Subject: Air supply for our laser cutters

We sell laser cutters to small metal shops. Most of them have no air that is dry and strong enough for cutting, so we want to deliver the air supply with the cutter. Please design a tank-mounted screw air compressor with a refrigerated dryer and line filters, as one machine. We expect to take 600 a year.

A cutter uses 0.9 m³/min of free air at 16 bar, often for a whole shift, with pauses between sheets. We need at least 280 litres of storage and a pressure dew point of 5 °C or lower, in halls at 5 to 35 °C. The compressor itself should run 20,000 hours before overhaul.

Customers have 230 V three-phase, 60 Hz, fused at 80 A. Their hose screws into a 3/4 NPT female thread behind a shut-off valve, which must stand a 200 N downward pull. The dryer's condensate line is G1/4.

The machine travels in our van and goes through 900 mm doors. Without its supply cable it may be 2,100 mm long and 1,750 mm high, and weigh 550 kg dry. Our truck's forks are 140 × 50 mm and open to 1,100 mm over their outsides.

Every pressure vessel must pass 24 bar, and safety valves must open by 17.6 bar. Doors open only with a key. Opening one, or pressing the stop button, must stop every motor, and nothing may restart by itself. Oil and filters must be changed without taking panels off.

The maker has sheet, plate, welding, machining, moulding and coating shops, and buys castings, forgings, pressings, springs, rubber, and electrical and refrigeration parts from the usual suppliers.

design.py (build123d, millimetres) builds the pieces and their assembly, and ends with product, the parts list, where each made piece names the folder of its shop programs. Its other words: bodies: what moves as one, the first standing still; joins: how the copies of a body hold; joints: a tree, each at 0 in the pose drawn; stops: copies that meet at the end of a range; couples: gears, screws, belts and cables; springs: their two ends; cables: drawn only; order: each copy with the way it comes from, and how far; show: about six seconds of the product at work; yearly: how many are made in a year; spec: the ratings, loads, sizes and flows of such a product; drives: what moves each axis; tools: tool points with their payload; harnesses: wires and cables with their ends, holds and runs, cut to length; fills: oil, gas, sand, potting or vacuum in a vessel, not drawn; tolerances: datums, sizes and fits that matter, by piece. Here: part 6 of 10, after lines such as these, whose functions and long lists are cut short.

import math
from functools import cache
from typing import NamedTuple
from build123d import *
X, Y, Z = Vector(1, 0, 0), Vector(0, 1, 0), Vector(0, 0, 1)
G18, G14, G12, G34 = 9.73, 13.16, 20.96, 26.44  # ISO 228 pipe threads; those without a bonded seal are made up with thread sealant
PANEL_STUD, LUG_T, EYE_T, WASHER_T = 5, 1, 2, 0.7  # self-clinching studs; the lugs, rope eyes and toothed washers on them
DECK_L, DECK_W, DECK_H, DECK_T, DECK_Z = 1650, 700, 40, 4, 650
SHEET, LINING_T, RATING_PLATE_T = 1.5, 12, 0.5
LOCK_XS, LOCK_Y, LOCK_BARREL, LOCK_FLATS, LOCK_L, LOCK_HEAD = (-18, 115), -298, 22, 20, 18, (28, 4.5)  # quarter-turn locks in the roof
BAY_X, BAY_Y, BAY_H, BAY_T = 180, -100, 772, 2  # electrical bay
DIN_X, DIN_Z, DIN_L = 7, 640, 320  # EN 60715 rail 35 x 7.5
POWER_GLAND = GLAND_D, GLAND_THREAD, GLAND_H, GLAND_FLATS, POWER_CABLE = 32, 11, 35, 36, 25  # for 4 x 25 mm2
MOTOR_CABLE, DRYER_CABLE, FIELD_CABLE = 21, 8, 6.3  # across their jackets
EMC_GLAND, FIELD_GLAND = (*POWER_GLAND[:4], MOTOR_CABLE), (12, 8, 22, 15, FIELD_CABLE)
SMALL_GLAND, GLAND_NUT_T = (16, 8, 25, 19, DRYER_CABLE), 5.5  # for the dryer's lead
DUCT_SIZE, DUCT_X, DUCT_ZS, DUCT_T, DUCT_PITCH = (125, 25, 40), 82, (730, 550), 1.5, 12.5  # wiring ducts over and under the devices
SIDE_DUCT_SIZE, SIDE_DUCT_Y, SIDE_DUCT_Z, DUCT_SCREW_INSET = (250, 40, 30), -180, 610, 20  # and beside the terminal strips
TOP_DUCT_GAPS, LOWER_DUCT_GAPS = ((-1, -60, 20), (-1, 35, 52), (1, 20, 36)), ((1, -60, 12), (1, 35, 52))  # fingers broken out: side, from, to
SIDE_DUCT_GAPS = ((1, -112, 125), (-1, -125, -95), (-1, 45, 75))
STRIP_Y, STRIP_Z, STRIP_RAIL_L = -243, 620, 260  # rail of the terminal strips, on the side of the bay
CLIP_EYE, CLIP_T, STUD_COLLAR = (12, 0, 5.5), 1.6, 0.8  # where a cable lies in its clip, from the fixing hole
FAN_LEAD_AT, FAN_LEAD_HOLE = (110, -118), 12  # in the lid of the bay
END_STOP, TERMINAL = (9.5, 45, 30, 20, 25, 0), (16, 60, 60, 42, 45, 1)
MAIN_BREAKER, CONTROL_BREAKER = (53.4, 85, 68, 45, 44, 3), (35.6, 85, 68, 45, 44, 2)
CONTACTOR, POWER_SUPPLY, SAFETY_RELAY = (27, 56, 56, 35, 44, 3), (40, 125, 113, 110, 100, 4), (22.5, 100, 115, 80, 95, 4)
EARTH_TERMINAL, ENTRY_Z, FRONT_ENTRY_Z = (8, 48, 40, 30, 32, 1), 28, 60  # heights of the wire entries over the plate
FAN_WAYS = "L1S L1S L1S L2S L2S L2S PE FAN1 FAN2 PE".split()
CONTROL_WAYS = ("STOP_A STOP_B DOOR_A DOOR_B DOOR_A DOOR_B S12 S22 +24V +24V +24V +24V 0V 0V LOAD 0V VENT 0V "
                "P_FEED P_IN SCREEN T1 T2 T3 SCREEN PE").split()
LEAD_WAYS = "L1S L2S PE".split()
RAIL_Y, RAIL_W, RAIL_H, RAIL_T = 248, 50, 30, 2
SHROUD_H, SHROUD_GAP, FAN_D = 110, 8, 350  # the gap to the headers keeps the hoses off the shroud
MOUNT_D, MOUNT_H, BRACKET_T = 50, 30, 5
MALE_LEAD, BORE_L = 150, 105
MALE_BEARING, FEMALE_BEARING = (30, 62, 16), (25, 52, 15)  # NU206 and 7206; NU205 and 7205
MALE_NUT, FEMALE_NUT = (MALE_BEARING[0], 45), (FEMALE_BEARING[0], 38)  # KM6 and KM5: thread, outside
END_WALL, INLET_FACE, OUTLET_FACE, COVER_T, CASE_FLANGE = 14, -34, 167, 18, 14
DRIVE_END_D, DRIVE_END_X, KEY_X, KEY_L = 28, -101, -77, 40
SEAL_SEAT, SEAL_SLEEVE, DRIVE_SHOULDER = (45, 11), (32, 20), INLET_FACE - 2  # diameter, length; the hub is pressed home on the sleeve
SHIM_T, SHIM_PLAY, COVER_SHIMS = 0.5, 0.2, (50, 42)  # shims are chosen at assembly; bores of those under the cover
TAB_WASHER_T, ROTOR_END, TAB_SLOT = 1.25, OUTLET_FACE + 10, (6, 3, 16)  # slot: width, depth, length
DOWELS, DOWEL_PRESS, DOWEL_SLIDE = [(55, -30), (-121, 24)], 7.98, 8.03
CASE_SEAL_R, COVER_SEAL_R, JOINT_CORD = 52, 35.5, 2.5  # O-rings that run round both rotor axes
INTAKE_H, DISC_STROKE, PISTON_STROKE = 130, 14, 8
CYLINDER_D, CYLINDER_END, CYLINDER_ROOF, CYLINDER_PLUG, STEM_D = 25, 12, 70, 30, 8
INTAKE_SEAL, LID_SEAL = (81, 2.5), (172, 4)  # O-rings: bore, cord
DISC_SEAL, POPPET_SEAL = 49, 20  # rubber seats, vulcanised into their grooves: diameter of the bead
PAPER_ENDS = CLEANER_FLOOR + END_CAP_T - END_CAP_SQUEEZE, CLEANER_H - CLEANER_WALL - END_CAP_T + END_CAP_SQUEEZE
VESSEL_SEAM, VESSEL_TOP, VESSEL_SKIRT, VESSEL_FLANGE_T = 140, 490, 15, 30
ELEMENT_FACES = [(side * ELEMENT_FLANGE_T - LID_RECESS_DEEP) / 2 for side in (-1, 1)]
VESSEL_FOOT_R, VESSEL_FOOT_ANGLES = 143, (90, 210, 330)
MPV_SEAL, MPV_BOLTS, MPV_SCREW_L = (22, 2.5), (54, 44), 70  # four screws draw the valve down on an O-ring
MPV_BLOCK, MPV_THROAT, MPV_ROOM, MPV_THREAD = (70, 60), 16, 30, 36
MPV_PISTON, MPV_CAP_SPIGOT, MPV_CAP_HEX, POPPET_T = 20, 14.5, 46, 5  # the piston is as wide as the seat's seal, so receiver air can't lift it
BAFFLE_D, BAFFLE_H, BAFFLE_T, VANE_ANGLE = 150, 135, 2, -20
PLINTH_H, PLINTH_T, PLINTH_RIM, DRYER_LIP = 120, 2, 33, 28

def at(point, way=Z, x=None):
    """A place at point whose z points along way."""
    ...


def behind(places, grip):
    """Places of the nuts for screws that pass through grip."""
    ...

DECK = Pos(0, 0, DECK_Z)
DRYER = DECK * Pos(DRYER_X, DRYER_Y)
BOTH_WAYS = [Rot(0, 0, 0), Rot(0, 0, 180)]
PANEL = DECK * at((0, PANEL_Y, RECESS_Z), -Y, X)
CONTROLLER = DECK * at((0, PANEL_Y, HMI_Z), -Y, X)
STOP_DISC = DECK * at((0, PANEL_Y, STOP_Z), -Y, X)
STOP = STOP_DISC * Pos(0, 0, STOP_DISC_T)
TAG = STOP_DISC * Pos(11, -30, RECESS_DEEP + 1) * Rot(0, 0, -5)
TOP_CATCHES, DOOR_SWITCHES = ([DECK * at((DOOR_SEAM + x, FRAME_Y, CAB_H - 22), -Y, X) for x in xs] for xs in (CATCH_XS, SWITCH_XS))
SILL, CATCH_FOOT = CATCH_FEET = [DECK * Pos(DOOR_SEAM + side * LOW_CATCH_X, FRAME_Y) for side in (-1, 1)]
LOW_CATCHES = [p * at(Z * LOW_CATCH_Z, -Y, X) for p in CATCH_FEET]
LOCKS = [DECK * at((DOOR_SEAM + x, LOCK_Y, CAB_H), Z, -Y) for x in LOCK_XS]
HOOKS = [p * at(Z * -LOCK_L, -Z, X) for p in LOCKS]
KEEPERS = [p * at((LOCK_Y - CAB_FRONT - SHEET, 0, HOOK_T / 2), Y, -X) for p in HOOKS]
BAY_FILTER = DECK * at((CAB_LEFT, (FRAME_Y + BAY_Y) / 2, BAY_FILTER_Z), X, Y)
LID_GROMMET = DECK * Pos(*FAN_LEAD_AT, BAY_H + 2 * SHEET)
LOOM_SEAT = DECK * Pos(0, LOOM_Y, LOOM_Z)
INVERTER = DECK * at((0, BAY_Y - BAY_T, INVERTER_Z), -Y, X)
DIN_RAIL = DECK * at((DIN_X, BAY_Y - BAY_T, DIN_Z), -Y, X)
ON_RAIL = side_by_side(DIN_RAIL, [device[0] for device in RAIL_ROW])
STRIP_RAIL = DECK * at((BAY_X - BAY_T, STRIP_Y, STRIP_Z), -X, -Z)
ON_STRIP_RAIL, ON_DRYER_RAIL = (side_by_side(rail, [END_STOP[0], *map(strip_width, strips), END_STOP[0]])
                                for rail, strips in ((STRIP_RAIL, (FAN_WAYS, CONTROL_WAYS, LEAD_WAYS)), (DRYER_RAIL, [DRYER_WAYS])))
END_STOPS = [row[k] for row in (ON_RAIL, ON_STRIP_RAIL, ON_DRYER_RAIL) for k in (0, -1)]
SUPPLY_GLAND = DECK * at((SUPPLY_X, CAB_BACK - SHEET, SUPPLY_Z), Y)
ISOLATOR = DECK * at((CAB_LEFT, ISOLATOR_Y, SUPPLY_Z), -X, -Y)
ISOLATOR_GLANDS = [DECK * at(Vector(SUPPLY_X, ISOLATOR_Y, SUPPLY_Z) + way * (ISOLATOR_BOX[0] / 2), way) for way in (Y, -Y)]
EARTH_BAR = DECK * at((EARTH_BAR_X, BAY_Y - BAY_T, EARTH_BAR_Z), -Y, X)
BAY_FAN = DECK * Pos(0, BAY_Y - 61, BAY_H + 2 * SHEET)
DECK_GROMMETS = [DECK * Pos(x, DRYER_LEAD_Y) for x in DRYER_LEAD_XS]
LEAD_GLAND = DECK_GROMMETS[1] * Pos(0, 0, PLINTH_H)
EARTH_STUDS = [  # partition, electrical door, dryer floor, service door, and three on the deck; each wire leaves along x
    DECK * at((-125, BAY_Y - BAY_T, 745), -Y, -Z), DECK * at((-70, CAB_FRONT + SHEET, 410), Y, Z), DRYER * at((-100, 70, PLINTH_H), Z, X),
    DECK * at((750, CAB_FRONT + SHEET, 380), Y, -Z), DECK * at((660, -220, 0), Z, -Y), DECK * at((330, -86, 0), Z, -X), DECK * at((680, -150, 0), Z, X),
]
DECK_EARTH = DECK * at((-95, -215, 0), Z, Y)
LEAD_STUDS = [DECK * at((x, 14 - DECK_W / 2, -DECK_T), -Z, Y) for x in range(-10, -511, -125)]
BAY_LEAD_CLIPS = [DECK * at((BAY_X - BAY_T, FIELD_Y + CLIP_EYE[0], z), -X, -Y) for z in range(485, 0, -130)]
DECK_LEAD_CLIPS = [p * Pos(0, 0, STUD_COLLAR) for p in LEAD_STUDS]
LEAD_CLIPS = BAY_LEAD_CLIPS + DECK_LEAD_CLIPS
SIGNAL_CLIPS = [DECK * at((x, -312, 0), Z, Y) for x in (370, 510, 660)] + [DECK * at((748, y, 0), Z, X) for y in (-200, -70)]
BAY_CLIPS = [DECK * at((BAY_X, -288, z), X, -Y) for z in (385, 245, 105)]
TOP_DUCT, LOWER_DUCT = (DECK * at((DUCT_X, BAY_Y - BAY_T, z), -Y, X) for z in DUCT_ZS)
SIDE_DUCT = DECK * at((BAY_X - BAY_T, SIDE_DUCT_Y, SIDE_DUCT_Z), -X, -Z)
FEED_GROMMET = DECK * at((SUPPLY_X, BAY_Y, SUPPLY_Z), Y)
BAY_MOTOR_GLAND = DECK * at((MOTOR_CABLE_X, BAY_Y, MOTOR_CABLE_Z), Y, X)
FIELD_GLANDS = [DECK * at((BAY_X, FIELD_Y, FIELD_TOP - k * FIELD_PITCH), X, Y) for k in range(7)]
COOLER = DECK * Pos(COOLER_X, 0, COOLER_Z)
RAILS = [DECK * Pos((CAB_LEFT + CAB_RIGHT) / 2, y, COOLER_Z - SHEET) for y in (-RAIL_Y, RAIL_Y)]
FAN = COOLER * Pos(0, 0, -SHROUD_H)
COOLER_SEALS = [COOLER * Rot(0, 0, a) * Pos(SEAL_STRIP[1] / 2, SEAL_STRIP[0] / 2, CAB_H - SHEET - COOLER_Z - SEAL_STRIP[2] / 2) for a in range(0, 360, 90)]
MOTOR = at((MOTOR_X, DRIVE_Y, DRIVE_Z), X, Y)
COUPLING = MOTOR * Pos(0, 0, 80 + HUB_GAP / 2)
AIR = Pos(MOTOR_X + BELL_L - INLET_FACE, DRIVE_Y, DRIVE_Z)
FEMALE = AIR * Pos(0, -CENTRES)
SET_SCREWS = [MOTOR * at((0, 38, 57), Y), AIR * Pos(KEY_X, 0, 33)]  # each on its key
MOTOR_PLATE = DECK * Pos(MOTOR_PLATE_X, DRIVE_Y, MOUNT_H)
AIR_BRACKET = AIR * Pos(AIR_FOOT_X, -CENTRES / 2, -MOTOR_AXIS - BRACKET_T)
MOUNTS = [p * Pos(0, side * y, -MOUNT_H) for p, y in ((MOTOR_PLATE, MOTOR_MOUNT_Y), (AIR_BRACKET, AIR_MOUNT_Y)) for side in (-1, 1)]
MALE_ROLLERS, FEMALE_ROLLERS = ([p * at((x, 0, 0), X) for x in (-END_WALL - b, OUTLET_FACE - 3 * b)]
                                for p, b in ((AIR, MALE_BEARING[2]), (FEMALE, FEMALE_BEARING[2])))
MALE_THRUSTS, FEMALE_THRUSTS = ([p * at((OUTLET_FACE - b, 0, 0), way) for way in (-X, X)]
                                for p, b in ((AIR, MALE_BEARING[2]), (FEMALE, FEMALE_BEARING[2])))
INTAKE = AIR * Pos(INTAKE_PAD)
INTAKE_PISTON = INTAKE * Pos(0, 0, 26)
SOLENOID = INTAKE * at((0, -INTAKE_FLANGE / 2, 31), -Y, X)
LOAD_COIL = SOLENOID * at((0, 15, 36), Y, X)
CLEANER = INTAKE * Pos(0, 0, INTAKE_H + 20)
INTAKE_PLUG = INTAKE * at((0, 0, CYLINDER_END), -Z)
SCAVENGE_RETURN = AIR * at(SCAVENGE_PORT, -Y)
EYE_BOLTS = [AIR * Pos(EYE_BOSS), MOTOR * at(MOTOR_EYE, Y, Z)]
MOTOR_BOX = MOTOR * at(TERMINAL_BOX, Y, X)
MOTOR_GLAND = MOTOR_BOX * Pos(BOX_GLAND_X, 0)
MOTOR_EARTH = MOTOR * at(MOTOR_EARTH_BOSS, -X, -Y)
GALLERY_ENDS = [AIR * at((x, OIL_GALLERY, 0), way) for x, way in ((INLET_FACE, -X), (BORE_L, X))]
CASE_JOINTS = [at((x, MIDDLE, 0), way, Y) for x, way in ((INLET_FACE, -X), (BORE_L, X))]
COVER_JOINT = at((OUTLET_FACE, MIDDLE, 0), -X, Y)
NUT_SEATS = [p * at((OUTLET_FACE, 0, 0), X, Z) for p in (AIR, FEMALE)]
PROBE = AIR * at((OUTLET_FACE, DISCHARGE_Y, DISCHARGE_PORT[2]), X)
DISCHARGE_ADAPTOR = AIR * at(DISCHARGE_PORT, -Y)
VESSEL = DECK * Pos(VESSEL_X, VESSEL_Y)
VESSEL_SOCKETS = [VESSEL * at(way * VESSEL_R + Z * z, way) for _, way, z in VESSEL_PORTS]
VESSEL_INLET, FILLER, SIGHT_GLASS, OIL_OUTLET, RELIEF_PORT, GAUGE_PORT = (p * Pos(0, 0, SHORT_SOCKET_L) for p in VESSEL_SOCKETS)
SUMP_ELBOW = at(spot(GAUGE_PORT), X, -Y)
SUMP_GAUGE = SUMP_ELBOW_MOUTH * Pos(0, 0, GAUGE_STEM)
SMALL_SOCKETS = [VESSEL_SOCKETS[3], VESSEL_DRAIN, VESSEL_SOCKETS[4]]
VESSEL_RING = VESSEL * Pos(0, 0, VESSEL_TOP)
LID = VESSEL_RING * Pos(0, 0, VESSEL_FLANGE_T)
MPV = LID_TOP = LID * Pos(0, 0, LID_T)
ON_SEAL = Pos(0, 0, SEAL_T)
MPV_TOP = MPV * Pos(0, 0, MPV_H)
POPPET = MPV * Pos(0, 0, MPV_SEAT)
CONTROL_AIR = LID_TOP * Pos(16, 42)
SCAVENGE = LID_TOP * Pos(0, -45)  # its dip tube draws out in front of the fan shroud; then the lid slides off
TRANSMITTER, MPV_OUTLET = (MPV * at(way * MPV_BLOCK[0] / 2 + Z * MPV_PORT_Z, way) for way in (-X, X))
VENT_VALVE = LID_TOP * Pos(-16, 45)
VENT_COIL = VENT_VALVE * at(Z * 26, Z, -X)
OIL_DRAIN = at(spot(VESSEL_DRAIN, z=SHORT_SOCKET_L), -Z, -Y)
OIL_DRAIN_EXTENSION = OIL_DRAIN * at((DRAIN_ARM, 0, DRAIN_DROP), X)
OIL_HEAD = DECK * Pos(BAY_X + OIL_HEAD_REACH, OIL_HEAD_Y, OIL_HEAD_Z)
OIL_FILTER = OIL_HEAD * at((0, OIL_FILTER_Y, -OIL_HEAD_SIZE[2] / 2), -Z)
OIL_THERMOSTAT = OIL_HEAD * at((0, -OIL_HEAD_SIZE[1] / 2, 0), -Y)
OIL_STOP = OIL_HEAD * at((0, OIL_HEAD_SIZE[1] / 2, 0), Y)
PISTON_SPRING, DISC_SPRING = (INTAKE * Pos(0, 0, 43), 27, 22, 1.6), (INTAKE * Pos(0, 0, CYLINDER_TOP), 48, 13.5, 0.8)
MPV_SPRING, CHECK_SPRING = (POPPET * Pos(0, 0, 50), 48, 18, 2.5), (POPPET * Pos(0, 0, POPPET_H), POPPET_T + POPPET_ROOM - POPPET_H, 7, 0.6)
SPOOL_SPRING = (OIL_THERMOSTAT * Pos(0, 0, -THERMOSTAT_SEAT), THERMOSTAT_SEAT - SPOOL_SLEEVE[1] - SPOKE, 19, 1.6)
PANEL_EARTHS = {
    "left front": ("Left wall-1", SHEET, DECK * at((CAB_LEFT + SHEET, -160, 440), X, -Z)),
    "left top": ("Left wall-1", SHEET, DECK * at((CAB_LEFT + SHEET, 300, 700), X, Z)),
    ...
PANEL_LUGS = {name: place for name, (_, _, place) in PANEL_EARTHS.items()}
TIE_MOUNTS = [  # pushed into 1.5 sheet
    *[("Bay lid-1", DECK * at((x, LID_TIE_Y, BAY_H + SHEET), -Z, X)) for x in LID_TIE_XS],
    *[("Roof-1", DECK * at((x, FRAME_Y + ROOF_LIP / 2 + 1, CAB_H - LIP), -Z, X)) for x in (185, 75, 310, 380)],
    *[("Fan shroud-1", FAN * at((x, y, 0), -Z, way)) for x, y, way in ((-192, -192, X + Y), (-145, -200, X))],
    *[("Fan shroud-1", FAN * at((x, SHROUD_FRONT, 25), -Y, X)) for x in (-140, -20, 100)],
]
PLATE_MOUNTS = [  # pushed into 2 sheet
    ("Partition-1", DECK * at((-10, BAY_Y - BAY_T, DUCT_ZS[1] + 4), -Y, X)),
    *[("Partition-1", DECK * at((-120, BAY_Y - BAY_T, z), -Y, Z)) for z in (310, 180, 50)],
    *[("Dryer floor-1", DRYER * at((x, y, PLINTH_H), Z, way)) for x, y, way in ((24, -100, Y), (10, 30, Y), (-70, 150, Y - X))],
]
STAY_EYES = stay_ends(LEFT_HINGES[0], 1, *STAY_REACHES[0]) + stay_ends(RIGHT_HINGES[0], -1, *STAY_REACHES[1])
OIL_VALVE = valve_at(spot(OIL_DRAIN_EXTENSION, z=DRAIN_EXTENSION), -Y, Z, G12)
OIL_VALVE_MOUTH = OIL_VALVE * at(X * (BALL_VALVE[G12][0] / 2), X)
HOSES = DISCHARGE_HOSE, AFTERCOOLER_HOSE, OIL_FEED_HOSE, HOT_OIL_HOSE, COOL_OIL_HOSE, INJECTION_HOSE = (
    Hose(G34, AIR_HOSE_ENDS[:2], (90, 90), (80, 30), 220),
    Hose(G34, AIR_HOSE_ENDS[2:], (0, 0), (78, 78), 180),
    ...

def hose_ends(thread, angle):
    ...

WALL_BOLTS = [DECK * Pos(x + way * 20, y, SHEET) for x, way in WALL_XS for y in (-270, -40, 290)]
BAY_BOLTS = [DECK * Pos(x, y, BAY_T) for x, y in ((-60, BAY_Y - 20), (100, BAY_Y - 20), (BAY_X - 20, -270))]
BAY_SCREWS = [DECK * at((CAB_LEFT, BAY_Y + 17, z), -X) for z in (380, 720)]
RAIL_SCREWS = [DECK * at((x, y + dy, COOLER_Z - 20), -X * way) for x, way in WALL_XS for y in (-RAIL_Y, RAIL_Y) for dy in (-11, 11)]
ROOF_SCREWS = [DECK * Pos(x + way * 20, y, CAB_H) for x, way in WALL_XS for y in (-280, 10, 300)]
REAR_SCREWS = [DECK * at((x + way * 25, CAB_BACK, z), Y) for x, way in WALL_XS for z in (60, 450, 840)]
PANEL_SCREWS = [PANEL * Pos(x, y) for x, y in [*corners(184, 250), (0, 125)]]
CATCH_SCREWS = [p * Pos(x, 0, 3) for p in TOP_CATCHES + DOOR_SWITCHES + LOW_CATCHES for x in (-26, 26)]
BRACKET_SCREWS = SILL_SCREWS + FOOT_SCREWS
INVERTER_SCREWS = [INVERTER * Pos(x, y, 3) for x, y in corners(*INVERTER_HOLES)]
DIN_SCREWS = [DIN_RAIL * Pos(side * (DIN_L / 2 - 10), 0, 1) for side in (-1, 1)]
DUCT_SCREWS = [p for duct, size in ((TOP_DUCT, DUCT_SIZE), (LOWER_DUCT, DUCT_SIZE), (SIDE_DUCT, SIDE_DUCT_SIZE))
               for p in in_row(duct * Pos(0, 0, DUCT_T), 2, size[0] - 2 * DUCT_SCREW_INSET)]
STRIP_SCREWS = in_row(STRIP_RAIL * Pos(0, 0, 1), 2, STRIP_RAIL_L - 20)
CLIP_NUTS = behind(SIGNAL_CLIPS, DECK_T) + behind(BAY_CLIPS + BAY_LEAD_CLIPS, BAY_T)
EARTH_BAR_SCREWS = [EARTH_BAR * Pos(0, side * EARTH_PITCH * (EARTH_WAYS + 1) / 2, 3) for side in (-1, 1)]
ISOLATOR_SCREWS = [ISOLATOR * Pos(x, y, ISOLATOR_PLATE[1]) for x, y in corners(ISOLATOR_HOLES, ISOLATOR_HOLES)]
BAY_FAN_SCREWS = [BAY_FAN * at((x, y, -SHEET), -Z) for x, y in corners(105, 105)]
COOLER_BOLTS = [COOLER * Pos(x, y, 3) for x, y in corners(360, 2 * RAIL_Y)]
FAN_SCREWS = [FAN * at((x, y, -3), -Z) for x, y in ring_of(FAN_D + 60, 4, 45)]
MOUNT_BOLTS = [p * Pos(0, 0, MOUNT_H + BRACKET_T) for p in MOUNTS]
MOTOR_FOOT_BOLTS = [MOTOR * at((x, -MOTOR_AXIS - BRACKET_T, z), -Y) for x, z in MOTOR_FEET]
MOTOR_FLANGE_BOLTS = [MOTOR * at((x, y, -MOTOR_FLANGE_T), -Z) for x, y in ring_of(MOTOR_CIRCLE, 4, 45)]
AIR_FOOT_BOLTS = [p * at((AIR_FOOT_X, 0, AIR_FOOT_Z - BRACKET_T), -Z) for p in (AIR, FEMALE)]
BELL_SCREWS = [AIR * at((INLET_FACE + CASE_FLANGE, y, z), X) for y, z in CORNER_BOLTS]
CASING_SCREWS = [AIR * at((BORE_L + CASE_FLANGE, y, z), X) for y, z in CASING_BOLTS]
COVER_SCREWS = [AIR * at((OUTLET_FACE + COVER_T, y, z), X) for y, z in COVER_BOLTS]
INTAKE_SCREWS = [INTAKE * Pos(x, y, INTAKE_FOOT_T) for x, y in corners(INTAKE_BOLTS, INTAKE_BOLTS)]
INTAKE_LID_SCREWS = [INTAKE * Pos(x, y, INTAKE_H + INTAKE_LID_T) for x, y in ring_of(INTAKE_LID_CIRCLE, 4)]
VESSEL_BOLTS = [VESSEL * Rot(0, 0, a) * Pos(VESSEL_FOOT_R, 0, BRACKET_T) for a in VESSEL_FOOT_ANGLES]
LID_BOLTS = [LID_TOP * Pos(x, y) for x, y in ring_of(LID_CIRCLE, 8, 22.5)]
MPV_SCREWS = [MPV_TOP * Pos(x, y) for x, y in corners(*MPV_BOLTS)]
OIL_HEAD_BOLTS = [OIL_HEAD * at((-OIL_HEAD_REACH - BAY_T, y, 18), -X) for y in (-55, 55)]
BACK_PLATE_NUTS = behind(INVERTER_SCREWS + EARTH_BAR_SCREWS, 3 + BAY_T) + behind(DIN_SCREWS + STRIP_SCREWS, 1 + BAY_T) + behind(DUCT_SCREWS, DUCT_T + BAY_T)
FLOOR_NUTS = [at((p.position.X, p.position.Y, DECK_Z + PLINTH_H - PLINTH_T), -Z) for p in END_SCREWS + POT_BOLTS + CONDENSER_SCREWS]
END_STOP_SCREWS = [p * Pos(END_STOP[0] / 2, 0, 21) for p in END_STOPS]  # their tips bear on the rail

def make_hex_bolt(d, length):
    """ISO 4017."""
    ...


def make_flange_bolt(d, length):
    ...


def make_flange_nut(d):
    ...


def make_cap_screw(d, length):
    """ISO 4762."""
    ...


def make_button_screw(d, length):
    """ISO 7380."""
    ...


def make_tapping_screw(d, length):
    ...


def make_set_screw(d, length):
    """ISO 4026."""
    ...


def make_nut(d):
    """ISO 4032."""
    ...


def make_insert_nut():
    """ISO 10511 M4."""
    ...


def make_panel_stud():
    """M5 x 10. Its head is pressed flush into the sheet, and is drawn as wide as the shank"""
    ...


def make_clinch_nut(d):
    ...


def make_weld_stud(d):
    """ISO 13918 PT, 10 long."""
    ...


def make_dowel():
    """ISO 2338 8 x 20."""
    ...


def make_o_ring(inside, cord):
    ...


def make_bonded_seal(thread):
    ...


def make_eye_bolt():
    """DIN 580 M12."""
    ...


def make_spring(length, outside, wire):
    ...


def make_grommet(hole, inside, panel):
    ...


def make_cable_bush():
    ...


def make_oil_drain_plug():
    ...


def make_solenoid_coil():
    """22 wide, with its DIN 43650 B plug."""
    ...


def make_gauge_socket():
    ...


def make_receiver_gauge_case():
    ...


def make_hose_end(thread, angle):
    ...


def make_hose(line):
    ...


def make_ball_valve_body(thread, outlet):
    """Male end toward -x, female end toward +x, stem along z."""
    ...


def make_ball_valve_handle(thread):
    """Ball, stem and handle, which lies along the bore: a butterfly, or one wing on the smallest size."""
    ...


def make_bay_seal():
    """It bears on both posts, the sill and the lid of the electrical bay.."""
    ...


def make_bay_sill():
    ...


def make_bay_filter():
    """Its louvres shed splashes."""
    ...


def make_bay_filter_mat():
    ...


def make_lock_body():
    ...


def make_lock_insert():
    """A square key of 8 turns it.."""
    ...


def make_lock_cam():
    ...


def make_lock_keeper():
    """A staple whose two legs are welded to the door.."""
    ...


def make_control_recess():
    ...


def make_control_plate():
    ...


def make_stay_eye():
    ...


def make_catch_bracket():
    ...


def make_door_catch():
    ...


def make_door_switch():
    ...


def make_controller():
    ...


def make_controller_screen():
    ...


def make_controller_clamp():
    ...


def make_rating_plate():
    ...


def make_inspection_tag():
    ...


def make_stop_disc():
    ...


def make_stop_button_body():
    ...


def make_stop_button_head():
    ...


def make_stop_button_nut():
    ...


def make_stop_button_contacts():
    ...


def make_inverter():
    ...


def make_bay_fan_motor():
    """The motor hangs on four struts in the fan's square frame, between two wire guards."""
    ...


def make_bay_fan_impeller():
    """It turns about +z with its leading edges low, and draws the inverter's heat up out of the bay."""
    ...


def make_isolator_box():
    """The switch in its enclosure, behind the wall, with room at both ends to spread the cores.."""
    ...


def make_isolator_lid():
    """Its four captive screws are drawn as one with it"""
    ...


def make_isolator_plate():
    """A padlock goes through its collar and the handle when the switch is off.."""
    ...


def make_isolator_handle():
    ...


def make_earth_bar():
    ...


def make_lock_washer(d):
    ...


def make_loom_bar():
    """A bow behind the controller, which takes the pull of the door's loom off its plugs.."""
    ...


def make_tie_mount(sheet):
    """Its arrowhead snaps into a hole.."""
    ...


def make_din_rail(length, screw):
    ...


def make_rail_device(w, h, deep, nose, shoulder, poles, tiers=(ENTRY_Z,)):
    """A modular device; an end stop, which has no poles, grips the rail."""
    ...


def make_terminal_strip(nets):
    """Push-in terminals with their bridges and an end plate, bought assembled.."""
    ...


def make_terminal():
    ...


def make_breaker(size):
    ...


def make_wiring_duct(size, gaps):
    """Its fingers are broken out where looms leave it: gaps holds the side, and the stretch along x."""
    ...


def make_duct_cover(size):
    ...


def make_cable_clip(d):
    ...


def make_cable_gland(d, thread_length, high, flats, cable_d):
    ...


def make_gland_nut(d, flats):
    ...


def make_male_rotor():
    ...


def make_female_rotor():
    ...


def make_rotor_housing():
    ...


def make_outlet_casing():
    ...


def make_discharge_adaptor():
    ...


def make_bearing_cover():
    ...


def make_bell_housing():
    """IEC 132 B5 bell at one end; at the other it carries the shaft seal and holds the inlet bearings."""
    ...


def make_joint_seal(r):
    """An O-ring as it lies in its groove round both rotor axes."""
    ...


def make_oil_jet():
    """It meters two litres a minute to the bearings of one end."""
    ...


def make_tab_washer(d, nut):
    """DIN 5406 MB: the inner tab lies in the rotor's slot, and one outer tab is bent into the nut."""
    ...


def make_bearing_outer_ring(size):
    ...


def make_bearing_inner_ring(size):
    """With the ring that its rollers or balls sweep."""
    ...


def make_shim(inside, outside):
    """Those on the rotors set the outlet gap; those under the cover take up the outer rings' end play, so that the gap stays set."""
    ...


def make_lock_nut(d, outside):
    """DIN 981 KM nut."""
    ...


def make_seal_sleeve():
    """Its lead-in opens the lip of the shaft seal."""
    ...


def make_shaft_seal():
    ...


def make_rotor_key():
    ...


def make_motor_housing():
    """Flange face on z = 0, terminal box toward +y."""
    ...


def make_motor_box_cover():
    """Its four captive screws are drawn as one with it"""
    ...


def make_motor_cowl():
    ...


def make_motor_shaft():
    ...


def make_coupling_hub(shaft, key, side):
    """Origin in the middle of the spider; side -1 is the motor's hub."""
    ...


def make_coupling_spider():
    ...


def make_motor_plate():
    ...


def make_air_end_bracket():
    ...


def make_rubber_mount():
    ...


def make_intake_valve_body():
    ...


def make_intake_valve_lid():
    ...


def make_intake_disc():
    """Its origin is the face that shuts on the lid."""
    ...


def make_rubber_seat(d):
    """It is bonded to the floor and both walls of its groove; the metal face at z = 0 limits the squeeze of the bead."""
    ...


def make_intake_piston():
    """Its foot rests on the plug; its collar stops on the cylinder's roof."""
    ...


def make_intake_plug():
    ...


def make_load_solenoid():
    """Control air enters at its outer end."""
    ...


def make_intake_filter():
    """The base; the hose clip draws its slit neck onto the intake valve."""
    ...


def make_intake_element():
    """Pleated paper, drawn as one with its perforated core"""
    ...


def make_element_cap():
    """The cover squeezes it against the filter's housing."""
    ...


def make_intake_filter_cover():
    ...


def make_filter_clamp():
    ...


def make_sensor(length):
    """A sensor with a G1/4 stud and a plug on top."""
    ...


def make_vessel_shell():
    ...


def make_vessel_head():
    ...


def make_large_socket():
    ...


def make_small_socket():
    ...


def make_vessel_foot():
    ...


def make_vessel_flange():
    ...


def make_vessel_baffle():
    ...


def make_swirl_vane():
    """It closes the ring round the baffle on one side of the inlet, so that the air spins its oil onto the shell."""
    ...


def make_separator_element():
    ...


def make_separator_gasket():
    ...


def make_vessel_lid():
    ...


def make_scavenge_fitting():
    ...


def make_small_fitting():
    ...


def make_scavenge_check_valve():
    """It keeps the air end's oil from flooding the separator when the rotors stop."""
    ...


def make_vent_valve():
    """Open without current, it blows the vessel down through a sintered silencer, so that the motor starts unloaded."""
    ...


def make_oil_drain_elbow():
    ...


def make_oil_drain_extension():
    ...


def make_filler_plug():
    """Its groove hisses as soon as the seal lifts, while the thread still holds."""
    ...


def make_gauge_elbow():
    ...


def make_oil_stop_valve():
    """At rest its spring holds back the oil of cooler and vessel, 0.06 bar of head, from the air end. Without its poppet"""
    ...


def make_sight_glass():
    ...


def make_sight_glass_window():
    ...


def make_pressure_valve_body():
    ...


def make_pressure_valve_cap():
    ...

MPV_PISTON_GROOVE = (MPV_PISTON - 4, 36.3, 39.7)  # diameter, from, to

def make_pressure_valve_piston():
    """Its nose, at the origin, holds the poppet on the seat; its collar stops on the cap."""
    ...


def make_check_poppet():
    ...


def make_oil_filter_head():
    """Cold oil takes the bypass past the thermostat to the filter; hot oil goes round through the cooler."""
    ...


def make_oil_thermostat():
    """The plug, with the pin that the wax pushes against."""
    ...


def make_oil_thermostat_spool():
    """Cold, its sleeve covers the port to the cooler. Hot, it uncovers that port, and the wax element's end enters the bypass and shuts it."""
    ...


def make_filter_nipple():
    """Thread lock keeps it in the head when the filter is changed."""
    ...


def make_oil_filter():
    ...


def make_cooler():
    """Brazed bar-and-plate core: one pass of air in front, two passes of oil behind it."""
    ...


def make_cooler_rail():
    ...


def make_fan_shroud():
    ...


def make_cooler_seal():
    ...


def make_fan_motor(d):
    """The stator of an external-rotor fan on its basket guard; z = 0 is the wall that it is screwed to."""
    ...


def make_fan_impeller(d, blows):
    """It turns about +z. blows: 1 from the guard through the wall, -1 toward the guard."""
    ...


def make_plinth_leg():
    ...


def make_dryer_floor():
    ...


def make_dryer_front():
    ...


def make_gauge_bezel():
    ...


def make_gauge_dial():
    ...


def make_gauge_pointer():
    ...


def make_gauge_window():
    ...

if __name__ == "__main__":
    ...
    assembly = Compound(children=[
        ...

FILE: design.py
        *[p * Pos(0, 0, -SHEET) * make_panel_stud() for p in STAY_EYES],  # Stay stud
        *[p * make_stay_eye() for p in STAY_EYES],  # Stay eye
        *[p * Pos(0, 0, EYE_T) * make_lock_washer(PANEL_STUD) for p in STAY_EYES],  # Stay washer
        *[p * Pos(0, 0, EYE_T + WASHER_T) * make_nut(PANEL_STUD) for p in STAY_EYES],  # Stay nut
        CATCH_FOOT * make_catch_bracket(),  # Catch bracket-1
        DECK * make_bay_sill(),  # Bay sill-1
        DECK * make_bay_seal(),  # Bay seal-1
        BAY_FILTER * make_bay_filter(),  # Bay filter-1
        BAY_FILTER * make_bay_filter_mat(),  # Bay filter mat-1
        LID_GROMMET * make_grommet(FAN_LEAD_HOLE, FIELD_CABLE, SHEET),  # Lid grommet-1
        *[p * make_lock_body() for p in LOCKS],  # Door lock body
        *[p * make_lock_insert() for p in LOCKS],  # Door lock insert
        *[p * make_gland_nut(LOCK_BARREL, 27) for p in behind(LOCKS, SHEET)],  # Door lock nut
        *[p * make_lock_cam() for p in HOOKS],  # Door lock cam
        *[p * make_lock_keeper() for p in KEEPERS],  # Lock keeper
        *[p * make_button_screw(4, 8) for p in BRACKET_SCREWS],  # Bracket screw
        *[p * make_clinch_nut(4) for p in behind(BRACKET_SCREWS, SHEET + DECK_T)],  # Bracket nut
        *[p * make_door_catch() for p in TOP_CATCHES + LOW_CATCHES],  # Door catch
        *[p * make_door_switch() for p in DOOR_SWITCHES],  # Door switch
        *[p * make_tapping_screw(3.5, 9.5) for p in CATCH_SCREWS],  # Catch screw
        *[p * make_flange_bolt(8, 16) for p in WALL_BOLTS],  # Wall bolt
        *[p * make_flange_bolt(8, 16) for p in BAY_BOLTS],  # Partition bolt
        *[p * make_button_screw(6, 10) for p in BAY_SCREWS],  # Partition screw
        *[p * make_clinch_nut(6) for p in behind(BAY_SCREWS, SHEET + BAY_T)],  # Partition nut
        *[p * make_button_screw(6, 10) for p in ROOF_SCREWS],  # Roof screw
        *[p * make_clinch_nut(6) for p in behind(ROOF_SCREWS, 2 * SHEET)],  # Roof nut
        *[p * make_button_screw(6, 10) for p in REAR_SCREWS],  # Rear screw
        *[p * make_clinch_nut(6) for p in behind(REAR_SCREWS, 2 * SHEET)],  # Rear nut

        PANEL * make_control_recess(),  # Control recess-1
        PANEL * make_control_plate(),  # Control plate-1
        *[p * make_button_screw(6, 10) for p in PANEL_SCREWS],  # Control plate screw
        *[p * make_clinch_nut(6) for p in behind(PANEL_SCREWS, 2 * SHEET)],  # Control plate nut
        CONTROLLER * make_controller(),  # Controller-1
        CONTROLLER * make_controller_screen(),  # Controller screen-1
        CONTROLLER * make_controller_clamp(),  # Controller clamp-1
        PANEL * Pos(71, -52) * make_rating_plate(),  # Rating plate-1
        TAG * make_inspection_tag(),  # Inspection tag-1
        STOP_DISC * make_stop_disc(),  # Stop disc-1
        STOP * make_stop_button_body(),  # Emergency stop body-1
        STOP * make_stop_button_head(),  # Emergency stop head-1
        STOP * make_stop_button_nut(),  # Emergency stop nut-1
        STOP * make_stop_button_contacts(),  # Emergency stop contacts-1
        INVERTER * make_inverter(),  # Inverter-1
        *[p * make_button_screw(5, 8) for p in INVERTER_SCREWS],  # Inverter screw
        DIN_RAIL * make_din_rail(DIN_L, 5),  # Device rail-1
        *[p * make_button_screw(5, 8) for p in DIN_SCREWS + STRIP_SCREWS],  # Device rail screw
        *[p * make_clinch_nut(5) for p in BACK_PLATE_NUTS],  # Back plate nut
        *[p * make_rail_device(*END_STOP) for p in END_STOPS],  # End stop
        *[p * make_set_screw(4, 20) for p in END_STOP_SCREWS],  # End stop screw
        ON_RAIL[1] * make_rail_device(*EARTH_TERMINAL),  # Earth terminal-1
        *[p * make_terminal() for p in ON_RAIL[4:1:-1]],  # Terminal
        ON_RAIL[5] * make_breaker(CONTROL_BREAKER),  # Control breaker-1
        ON_RAIL[6] * make_breaker(MAIN_BREAKER),  # Main breaker-1
        ON_RAIL[7] * make_rail_device(*CONTACTOR),  # Stop contactor-1
        ON_RAIL[8] * make_rail_device(*CONTACTOR),  # Fan contactor-1
        ON_RAIL[9] * make_rail_device(*POWER_SUPPLY),  # Power supply-1
        ON_RAIL[10] * make_rail_device(*SAFETY_RELAY, (ENTRY_Z, FRONT_ENTRY_Z)),  # Safety relay-1
        STRIP_RAIL * make_din_rail(STRIP_RAIL_L, 5),  # Terminal rail-1
        ON_STRIP_RAIL[1] * make_terminal_strip(FAN_WAYS),  # Fan terminals-1
        ON_STRIP_RAIL[2] * make_terminal_strip(CONTROL_WAYS),  # Control terminals-1
        ON_STRIP_RAIL[3] * make_terminal_strip(LEAD_WAYS),  # Lead terminals-1
        TOP_DUCT * make_wiring_duct(DUCT_SIZE, TOP_DUCT_GAPS),  # Wiring duct-1
        LOWER_DUCT * make_wiring_duct(DUCT_SIZE, LOWER_DUCT_GAPS),  # Lower duct-1
        SIDE_DUCT * make_wiring_duct(SIDE_DUCT_SIZE, SIDE_DUCT_GAPS),  # Side duct-1
        *[p * make_duct_cover(DUCT_SIZE) for p in (TOP_DUCT, LOWER_DUCT)],  # Duct cover
        SIDE_DUCT * make_duct_cover(SIDE_DUCT_SIZE),  # Side duct cover-1
        *[p * make_button_screw(5, 8) for p in DUCT_SCREWS],  # Duct screw
        *[p * make_weld_stud(4) for p in LEAD_STUDS],  # Lead clip stud
        *[p * make_cable_clip(DRYER_CABLE) for p in LEAD_CLIPS],  # Lead clip
        *[p * Pos(0, 0, CLIP_T) * make_insert_nut() for p in DECK_LEAD_CLIPS],  # Lead clip nut
        *[p * Pos(0, 0, CLIP_T) * make_button_screw(4, 8) for p in SIGNAL_CLIPS + BAY_CLIPS + BAY_LEAD_CLIPS],  # Signal clip screw
        *[p * make_cable_clip(FIELD_CABLE) for p in SIGNAL_CLIPS + BAY_CLIPS],  # Signal clip
        *[p * make_clinch_nut(4) for p in CLIP_NUTS],  # Signal clip nut
        *[p * make_tie_mount(SHEET) for _, p in TIE_MOUNTS],  # Tie mount
        *[p * make_tie_mount(BAY_T) for _, p in PLATE_MOUNTS],  # Plate tie mount
        LOOM_SEAT * make_loom_bar(),  # Loom bar-1
        *[p * make_cable_gland(*FIELD_GLAND) for p in FIELD_GLANDS],  # Field gland
        *[p * make_gland_nut(FIELD_GLAND[0], 17) for p in behind(FIELD_GLANDS, BAY_T)],  # Field gland nut
        *[p * make_cable_gland(*EMC_GLAND) for p in (BAY_MOTOR_GLAND, MOTOR_GLAND)],  # EMC gland
        BAY_MOTOR_GLAND * at(Z * -BAY_T, -Z, X) * make_gland_nut(GLAND_D, GLAND_FLATS),  # EMC gland nut-1
        SUPPLY_GLAND * make_cable_gland(*POWER_GLAND),  # Supply gland-1
        SUPPLY_GLAND * at(Z * -SHEET, -Z) * make_gland_nut(GLAND_D, 41),  # Supply gland nut-1
        LEAD_GLAND * make_cable_gland(*SMALL_GLAND),  # Lead gland-1
        LEAD_GLAND * at(Z * -PLINTH_T, -Z) * make_gland_nut(SMALL_GLAND[0], 22),  # Lead gland nut-1
        ISOLATOR * make_isolator_box(),  # Isolator box-1
        ISOLATOR * make_isolator_lid(),  # Isolator lid-1
        ISOLATOR * make_isolator_plate(),  # Isolator plate-1
        ISOLATOR * make_isolator_handle(),  # Isolator handle-1
        *[p * make_button_screw(4, 16) for p in ISOLATOR_SCREWS],  # Isolator screw
        *[p * make_cable_gland(*POWER_GLAND) for p in ISOLATOR_GLANDS],  # Cable gland
        EARTH_BAR * make_earth_bar(),  # Earth bar-1
        *[p * make_button_screw(5, 8) for p in EARTH_BAR_SCREWS],  # Earth bar screw
        FEED_GROMMET * make_grommet(40, POWER_CABLE, BAY_T),  # Cable grommet-1
        *[p * make_cable_bush() for p in DECK_GROMMETS],  # Deck grommet
        *[p * make_weld_stud(6) for p in EARTH_STUDS],  # Earth stud
        *[p * Pos(0, 0, STUD_COLLAR + LUG_T) * make_lock_washer(6) for p in EARTH_STUDS],  # Earth washer
        *[p * Pos(0, 0, STUD_COLLAR + LUG_T + WASHER_T) * make_nut(6) for p in EARTH_STUDS],  # Earth nut
        *[p * Pos(0, 0, -t) * make_panel_stud() for _, t, p in PANEL_EARTHS.values()],  # Panel earth stud
        *[p * Pos(0, 0, LUG_T) * make_lock_washer(PANEL_STUD) for p in PANEL_LUGS.values()],  # Panel earth washer
        *[p * Pos(0, 0, LUG_T + WASHER_T) * make_nut(PANEL_STUD) for p in PANEL_LUGS.values()],  # Panel earth nut
        BAY_FAN * make_bay_fan_motor(),  # Bay fan motor-1
        BAY_FAN * make_bay_fan_impeller(),  # Bay fan impeller-1
        *[p * make_tapping_screw(4.8, 9.5) for p in BAY_FAN_SCREWS],  # Bay fan screw

        AIR * make_rotor_housing(),  # Rotor housing-1
        AIR * make_outlet_casing(),  # Outlet casing-1
        AIR * make_bearing_cover(),  # Bearing cover-1
        AIR * make_bell_housing(),  # Bell housing-1
        AIR * make_male_rotor(),  # Male rotor-1
        FEMALE * make_female_rotor(),  # Female rotor-1
        *[p * make_bearing_outer_ring(MALE_BEARING) for p in MALE_ROLLERS],  # Male roller bearing outer ring
        *[p * make_bearing_inner_ring(MALE_BEARING) for p in MALE_ROLLERS],  # Male roller bearing inner ring
        *[p * make_bearing_outer_ring(MALE_BEARING) for p in MALE_THRUSTS],  # Male thrust bearing outer ring
        *[p * make_bearing_inner_ring(MALE_BEARING) for p in MALE_THRUSTS],  # Male thrust bearing inner ring
        *[p * make_bearing_outer_ring(FEMALE_BEARING) for p in FEMALE_ROLLERS],  # Female roller bearing outer ring
        *[p * make_bearing_inner_ring(FEMALE_BEARING) for p in FEMALE_ROLLERS],  # Female roller bearing inner ring
        *[p * make_bearing_outer_ring(FEMALE_BEARING) for p in FEMALE_THRUSTS],  # Female thrust bearing outer ring
        *[p * make_bearing_inner_ring(FEMALE_BEARING) for p in FEMALE_THRUSTS],  # Female thrust bearing inner ring
        MALE_ROLLERS[1] * make_shim(MALE_BEARING[0], MALE_BEARING[0] + 10),  # Male shim-1
        FEMALE_ROLLERS[1] * make_shim(FEMALE_BEARING[0], FEMALE_BEARING[0] + 10),  # Female shim-1
        NUT_SEATS[0] * Pos(0, 0, SHIM_T) * make_shim(COVER_SHIMS[0], MALE_BEARING[1]),  # Male cover shim-1
        NUT_SEATS[1] * Pos(0, 0, SHIM_T) * make_shim(COVER_SHIMS[1], FEMALE_BEARING[1]),  # Female cover shim-1
        NUT_SEATS[0] * make_tab_washer(*MALE_NUT),  # Male tab washer-1
        NUT_SEATS[1] * make_tab_washer(*FEMALE_NUT),  # Female tab washer-1
        NUT_SEATS[0] * Pos(0, 0, TAB_WASHER_T) * make_lock_nut(*MALE_NUT),  # Male lock nut-1
        NUT_SEATS[1] * Pos(0, 0, TAB_WASHER_T) * make_lock_nut(*FEMALE_NUT),  # Female lock nut-1
        *[AIR * p * make_joint_seal(CASE_SEAL_R) for p in CASE_JOINTS],  # Housing seal
        AIR * COVER_JOINT * make_joint_seal(COVER_SEAL_R),  # Cover seal-1
        *[p * Pos(0, 0, -3) * make_oil_jet() for p in GALLERY_ENDS],  # Oil jet
        *[p * make_eye_bolt() for p in EYE_BOLTS],  # Eye bolt
        AIR * at(X * DRIVE_SHOULDER, -X) * make_seal_sleeve(),  # Seal sleeve-1

        AIR * at((INLET_FACE - SEAL_SEAT[1], 0, 0), X) * make_shaft_seal(),  # Shaft seal-1
        AIR * Pos(KEY_X, 0, DRIVE_END_D / 2 - 4) * make_rotor_key(),  # Rotor key-1
        *[AIR * at((BORE_L - 11, y, z), X) * make_dowel() for y, z in DOWELS],  # Dowel
        *[p * make_cap_screw(10, 30) for p in CASING_SCREWS],  # Casing screw
        *[p * make_cap_screw(8, 30) for p in COVER_SCREWS],  # Cover screw
        *[p * make_cap_screw(10, 30) for p in BELL_SCREWS],  # Bell screw
        PROBE * make_sensor(40),  # Temperature sensor-1
        DISCHARGE_ADAPTOR * make_discharge_adaptor(),  # Discharge adaptor-1
        MOTOR * make_motor_housing(),  # Motor housing-1
        MOTOR * make_motor_cowl(),  # Motor cowl-1
        MOTOR * make_motor_shaft(),  # Motor shaft-1
        MOTOR_BOX * make_motor_box_cover(),  # Terminal box cover-1
        MOTOR_EARTH * Pos(0, 0, LUG_T) * make_lock_washer(6),  # Earth washer-8
        MOTOR_EARTH * Pos(0, 0, LUG_T + WASHER_T) * make_button_screw(6, 12),  # Motor earth screw-1
        DECK_EARTH * Pos(0, 0, LUG_T) * make_lock_washer(6),  # Earth washer-9
        DECK_EARTH * Pos(0, 0, LUG_T + WASHER_T) * make_button_screw(6, 12),  # Deck earth screw-1
        DECK_EARTH * at(Z * -DECK_T, -Z) * make_clinch_nut(6),  # Deck earth nut-1
        COUPLING * make_coupling_hub(38, 10, -1),  # Motor hub-1
        COUPLING * make_coupling_spider(),  # Coupling spider-1
        COUPLING * make_coupling_hub(DRIVE_END_D, 8, 1),  # Rotor hub-1
        *[p * make_set_screw(8, 16) for p in SET_SCREWS],  # Set screw
        *[p * make_flange_bolt(12, 30) for p in MOTOR_FLANGE_BOLTS],  # Motor flange bolt
        MOTOR_PLATE * make_motor_plate(),  # Motor plate-1
        *[p * make_flange_bolt(10, 35) for p in MOTOR_FOOT_BOLTS],  # Motor foot bolt
        *[p * make_flange_nut(10) for p in behind(MOTOR_FOOT_BOLTS, BRACKET_T + 15)],  # Motor foot nut
        AIR_BRACKET * make_air_end_bracket(),  # Air end bracket-1
        *[p * make_flange_bolt(10, 20) for p in AIR_FOOT_BOLTS],  # Air end bolt
        *[p * make_rubber_mount() for p in MOUNTS],  # Rubber mount
        *[p * make_flange_nut(10) for p in behind(MOUNTS, DECK_T)],  # Mount nut
        *[p * make_flange_bolt(10, 16) for p in MOUNT_BOLTS],  # Mount bolt

        INTAKE * make_intake_valve_body(),  # Intake valve body-1
        INTAKE * Pos(0, 0, INTAKE_H) * make_intake_valve_lid(),  # Intake valve lid-1
        INTAKE * Pos(0, 0, INTAKE_H) * make_intake_disc(),  # Intake disc-1
        *[INTAKE * Pos(0, 0, z) * make_o_ring(*INTAKE_SEAL) for z in (1, INTAKE_H - 1)],  # Intake seal
        INTAKE * Pos(0, 0, INTAKE_H) * make_rubber_seat(DISC_SEAL),  # Disc seal-1
        INTAKE_PISTON * make_intake_piston(),  # Intake piston-1
        INTAKE_PISTON * Pos(0, 0, 12) * make_o_ring(20.5, 2.5),  # Intake piston seal-1
        PISTON_SPRING[0] * make_spring(*PISTON_SPRING[1:]),  # Intake piston spring-1
        DISC_SPRING[0] * make_spring(*DISC_SPRING[1:]),  # Intake disc spring-1
        INTAKE_PLUG * make_bonded_seal(CYLINDER_PLUG),  # Intake plug seal-1
        INTAKE_PLUG * ON_SEAL * make_intake_plug(),  # Intake plug-1
        *[p * make_cap_screw(8, 25) for p in INTAKE_SCREWS],  # Intake screw
        *[p * make_cap_screw(6, 20) for p in INTAKE_LID_SCREWS],  # Intake lid screw
        SOLENOID * make_load_solenoid(),  # Load solenoid-1
        LOAD_COIL * make_solenoid_coil(),  # Load solenoid coil-1
        CLEANER * make_intake_filter(),  # Intake filter-1
        CLEANER * make_intake_element(),  # Intake element-1
        *[CLEANER * at(Z * z, way) * make_element_cap() for z, way in zip(PAPER_ENDS, (-Z, Z))],  # Element cap
        CLEANER * make_intake_filter_cover(),  # Intake filter cover-1
        CLEANER * Pos(0, 0, 5) * make_filter_clamp(),  # Filter clamp-1

        VESSEL * make_vessel_shell(),  # Vessel shell-1
        VESSEL * at((0, 0, VESSEL_SEAM), -Z) * make_vessel_head(),  # Vessel head-1
        VESSEL_RING * make_vessel_flange(),  # Vessel flange-1
        VESSEL_RING * make_vessel_baffle(),  # Vessel baffle-1
        VESSEL_RING * Rot(0, 0, VANE_ANGLE) * make_swirl_vane(),  # Swirl vane-1
        *[VESSEL * Rot(0, 0, a) * make_vessel_foot() for a in VESSEL_FOOT_ANGLES],  # Vessel foot
        *[p * make_large_socket() for p in VESSEL_SOCKETS[:3]],  # Large socket
        *[p * make_small_socket() for p in SMALL_SOCKETS],  # Small socket
        VESSEL_SOCKETS[5] * make_gauge_socket(),  # Gauge socket-2
        SUMP_ELBOW * make_gauge_elbow(),  # Gauge elbow-1
        SUMP_GAUGE * make_receiver_gauge_case(),  # Sump gauge case-1
        SUMP_GAUGE * make_gauge_bezel(),  # Sump gauge bezel-1
        SUMP_GAUGE * make_gauge_dial(),  # Sump gauge dial-1
        SUMP_GAUGE * Rot(0, 0, 225) * make_gauge_pointer(),  # Sump gauge pointer-1
        SUMP_GAUGE * make_gauge_window(),  # Sump gauge window-1
        *[p * make_flange_bolt(8, 16) for p in VESSEL_BOLTS],  # Vessel bolt
        *[p * make_bonded_seal(G34) for p in (FILLER, SIGHT_GLASS, OIL_THERMOSTAT)],  # Port seal
        FILLER * ON_SEAL * make_filler_plug(),  # Filler plug-1
        SIGHT_GLASS * ON_SEAL * make_sight_glass(),  # Sight glass-1
        SIGHT_GLASS * ON_SEAL * make_sight_glass_window(),  # Sight glass window-1
        OIL_DRAIN * make_oil_drain_elbow(),  # Oil drain elbow-1
        OIL_DRAIN_EXTENSION * make_oil_drain_extension(),  # Oil drain extension-1
        OIL_VALVE * make_ball_valve_body(G12, G12),  # Oil drain valve body-1
        OIL_VALVE * Rot(0, 0, -90) * make_ball_valve_handle(G12),  # Oil drain valve handle-1
        OIL_VALVE_MOUTH * make_bonded_seal(G12),  # Drain plug seal-1
        OIL_VALVE_MOUTH * ON_SEAL * make_oil_drain_plug(),  # Oil drain plug-1
        LID * make_separator_element(),  # Separator element-1
        *[LID * at(Z * z, way) * make_separator_gasket() for z, way in zip(ELEMENT_FACES, (-Z, Z))],  # Separator gasket
        LID * Pos(0, 0, -1.6) * make_o_ring(*LID_SEAL),  # Lid seal-1
        LID * make_vessel_lid(),  # Vessel lid-1
        *[p * make_hex_bolt(12, 35) for p in LID_BOLTS],  # Lid bolt
        SCAVENGE * make_scavenge_fitting(),  # Scavenge fitting-1
        SCAVENGE_RETURN * make_scavenge_check_valve(),  # Scavenge check valve-1
        CONTROL_AIR * make_small_fitting(),  # Small fitting-1
        VENT_VALVE * make_vent_valve(),  # Vent valve-1
        VENT_COIL * make_solenoid_coil(),  # Vent valve coil-1
        MPV * make_pressure_valve_body(),  # Pressure valve body-1
        MPV * Pos(0, 0, 1) * make_o_ring(*MPV_SEAL),  # Valve foot seal-1
        *[p * make_cap_screw(6, MPV_SCREW_L) for p in MPV_SCREWS],  # Pressure valve screw
        MPV_TOP * make_bonded_seal(MPV_THREAD),  # Valve cap seal-1
        MPV_TOP * ON_SEAL * make_pressure_valve_cap(),  # Pressure valve cap-1
        POPPET * Pos(0, 0, POPPET_T) * make_pressure_valve_piston(),  # Pressure valve piston-1
        POPPET * Pos(0, 0, POPPET_T + sum(MPV_PISTON_GROOVE[1:]) / 2) * make_o_ring(15.5, 2.5),  # Pressure valve seal-1
        MPV_SPRING[0] * make_spring(*MPV_SPRING[1:]),  # Pressure valve spring-1
        POPPET * make_check_poppet(),  # Check poppet-1
        POPPET * Rot(180, 0, 0) * make_rubber_seat(POPPET_SEAL),  # Poppet seal-1
        CHECK_SPRING[0] * make_spring(*CHECK_SPRING[1:]),  # Check spring-1
        TRANSMITTER * make_sensor(60),  # Pressure transmitter-1
        OIL_HEAD * make_oil_filter_head(),  # Oil filter head-1
        OIL_THERMOSTAT * ON_SEAL * make_oil_thermostat(),  # Oil thermostat-1
        OIL_THERMOSTAT * make_oil_thermostat_spool(),  # Oil thermostat spool-1
        SPOOL_SPRING[0] * make_spring(*SPOOL_SPRING[1:]),  # Spool spring-1
        OIL_FILTER * make_filter_nipple(),  # Filter nipple-1
        OIL_FILTER * make_oil_filter(),  # Oil filter-1
        OIL_STOP * make_oil_stop_valve(),  # Oil stop valve-1
        *[p * make_flange_bolt(8, 16) for p in OIL_HEAD_BOLTS],  # Filter head bolt
        *[p * make_hose_end(G34, 0) for p in hose_ends(G34, 0)],  # Air hose end
        *[p * make_hose_end(G34, 90) for p in hose_ends(G34, 90)],  # Air hose elbow
        *[p * make_hose_end(G12, 0) for p in hose_ends(G12, 0)],  # Oil hose end
        *[p * make_hose_end(G12, 45) for p in hose_ends(G12, 45)],  # Oil hose bend
        *[p * make_hose_end(G12, 90) for p in hose_ends(G12, 90)],  # Oil hose elbow
        Pos(DISCHARGE_HOSE.run[0]) * make_hose(DISCHARGE_HOSE),  # Discharge hose-1
        Pos(AFTERCOOLER_HOSE.run[0]) * make_hose(AFTERCOOLER_HOSE),  # Aftercooler hose-1
        Pos(OIL_FEED_HOSE.run[0]) * make_hose(OIL_FEED_HOSE),  # Oil feed hose-1
        Pos(HOT_OIL_HOSE.run[0]) * make_hose(HOT_OIL_HOSE),  # Hot oil hose-1
        Pos(COOL_OIL_HOSE.run[0]) * make_hose(COOL_OIL_HOSE),  # Cool oil hose-1
        Pos(INJECTION_HOSE.run[0]) * make_hose(INJECTION_HOSE),  # Injection hose-1

        COOLER * make_cooler(),  # Cooler-1
        COOLER * make_fan_shroud(),  # Fan shroud-1
        *[p * make_cooler_seal() for p in COOLER_SEALS],  # Cooler seal
        *[p * make_cooler_rail() for p in RAILS],  # Cooler rail
        *[p * make_button_screw(6, 10) for p in RAIL_SCREWS],  # Rail screw
        *[p * make_clinch_nut(6) for p in behind(RAIL_SCREWS, SHEET + RAIL_T)],  # Rail nut
        *[p * make_flange_bolt(8, 16) for p in COOLER_BOLTS],  # Cooler bolt
        *[p * make_flange_nut(8) for p in behind(COOLER_BOLTS, 3 + SHEET + RAIL_T)],  # Cooler nut
        FAN * make_fan_motor(FAN_D),  # Cooler fan motor-1
        FAN * make_fan_impeller(FAN_D, 1),  # Cooler fan impeller-1
        *[p * make_button_screw(6, 10) for p in FAN_SCREWS],  # Fan screw
        *[p * make_clinch_nut(6) for p in behind(FAN_SCREWS, 3 + SHEET)],  # Fan nut

        *[DRYER * turn * make_plinth_leg() for turn in BOTH_WAYS],  # Plinth leg
        DRYER * make_dryer_floor(),  # Dryer floor-1
        *[p * make_clinch_nut(5) for p in FLOOR_NUTS],  # Floor nut
        DRYER * make_dryer_front(),  # Dryer front-1
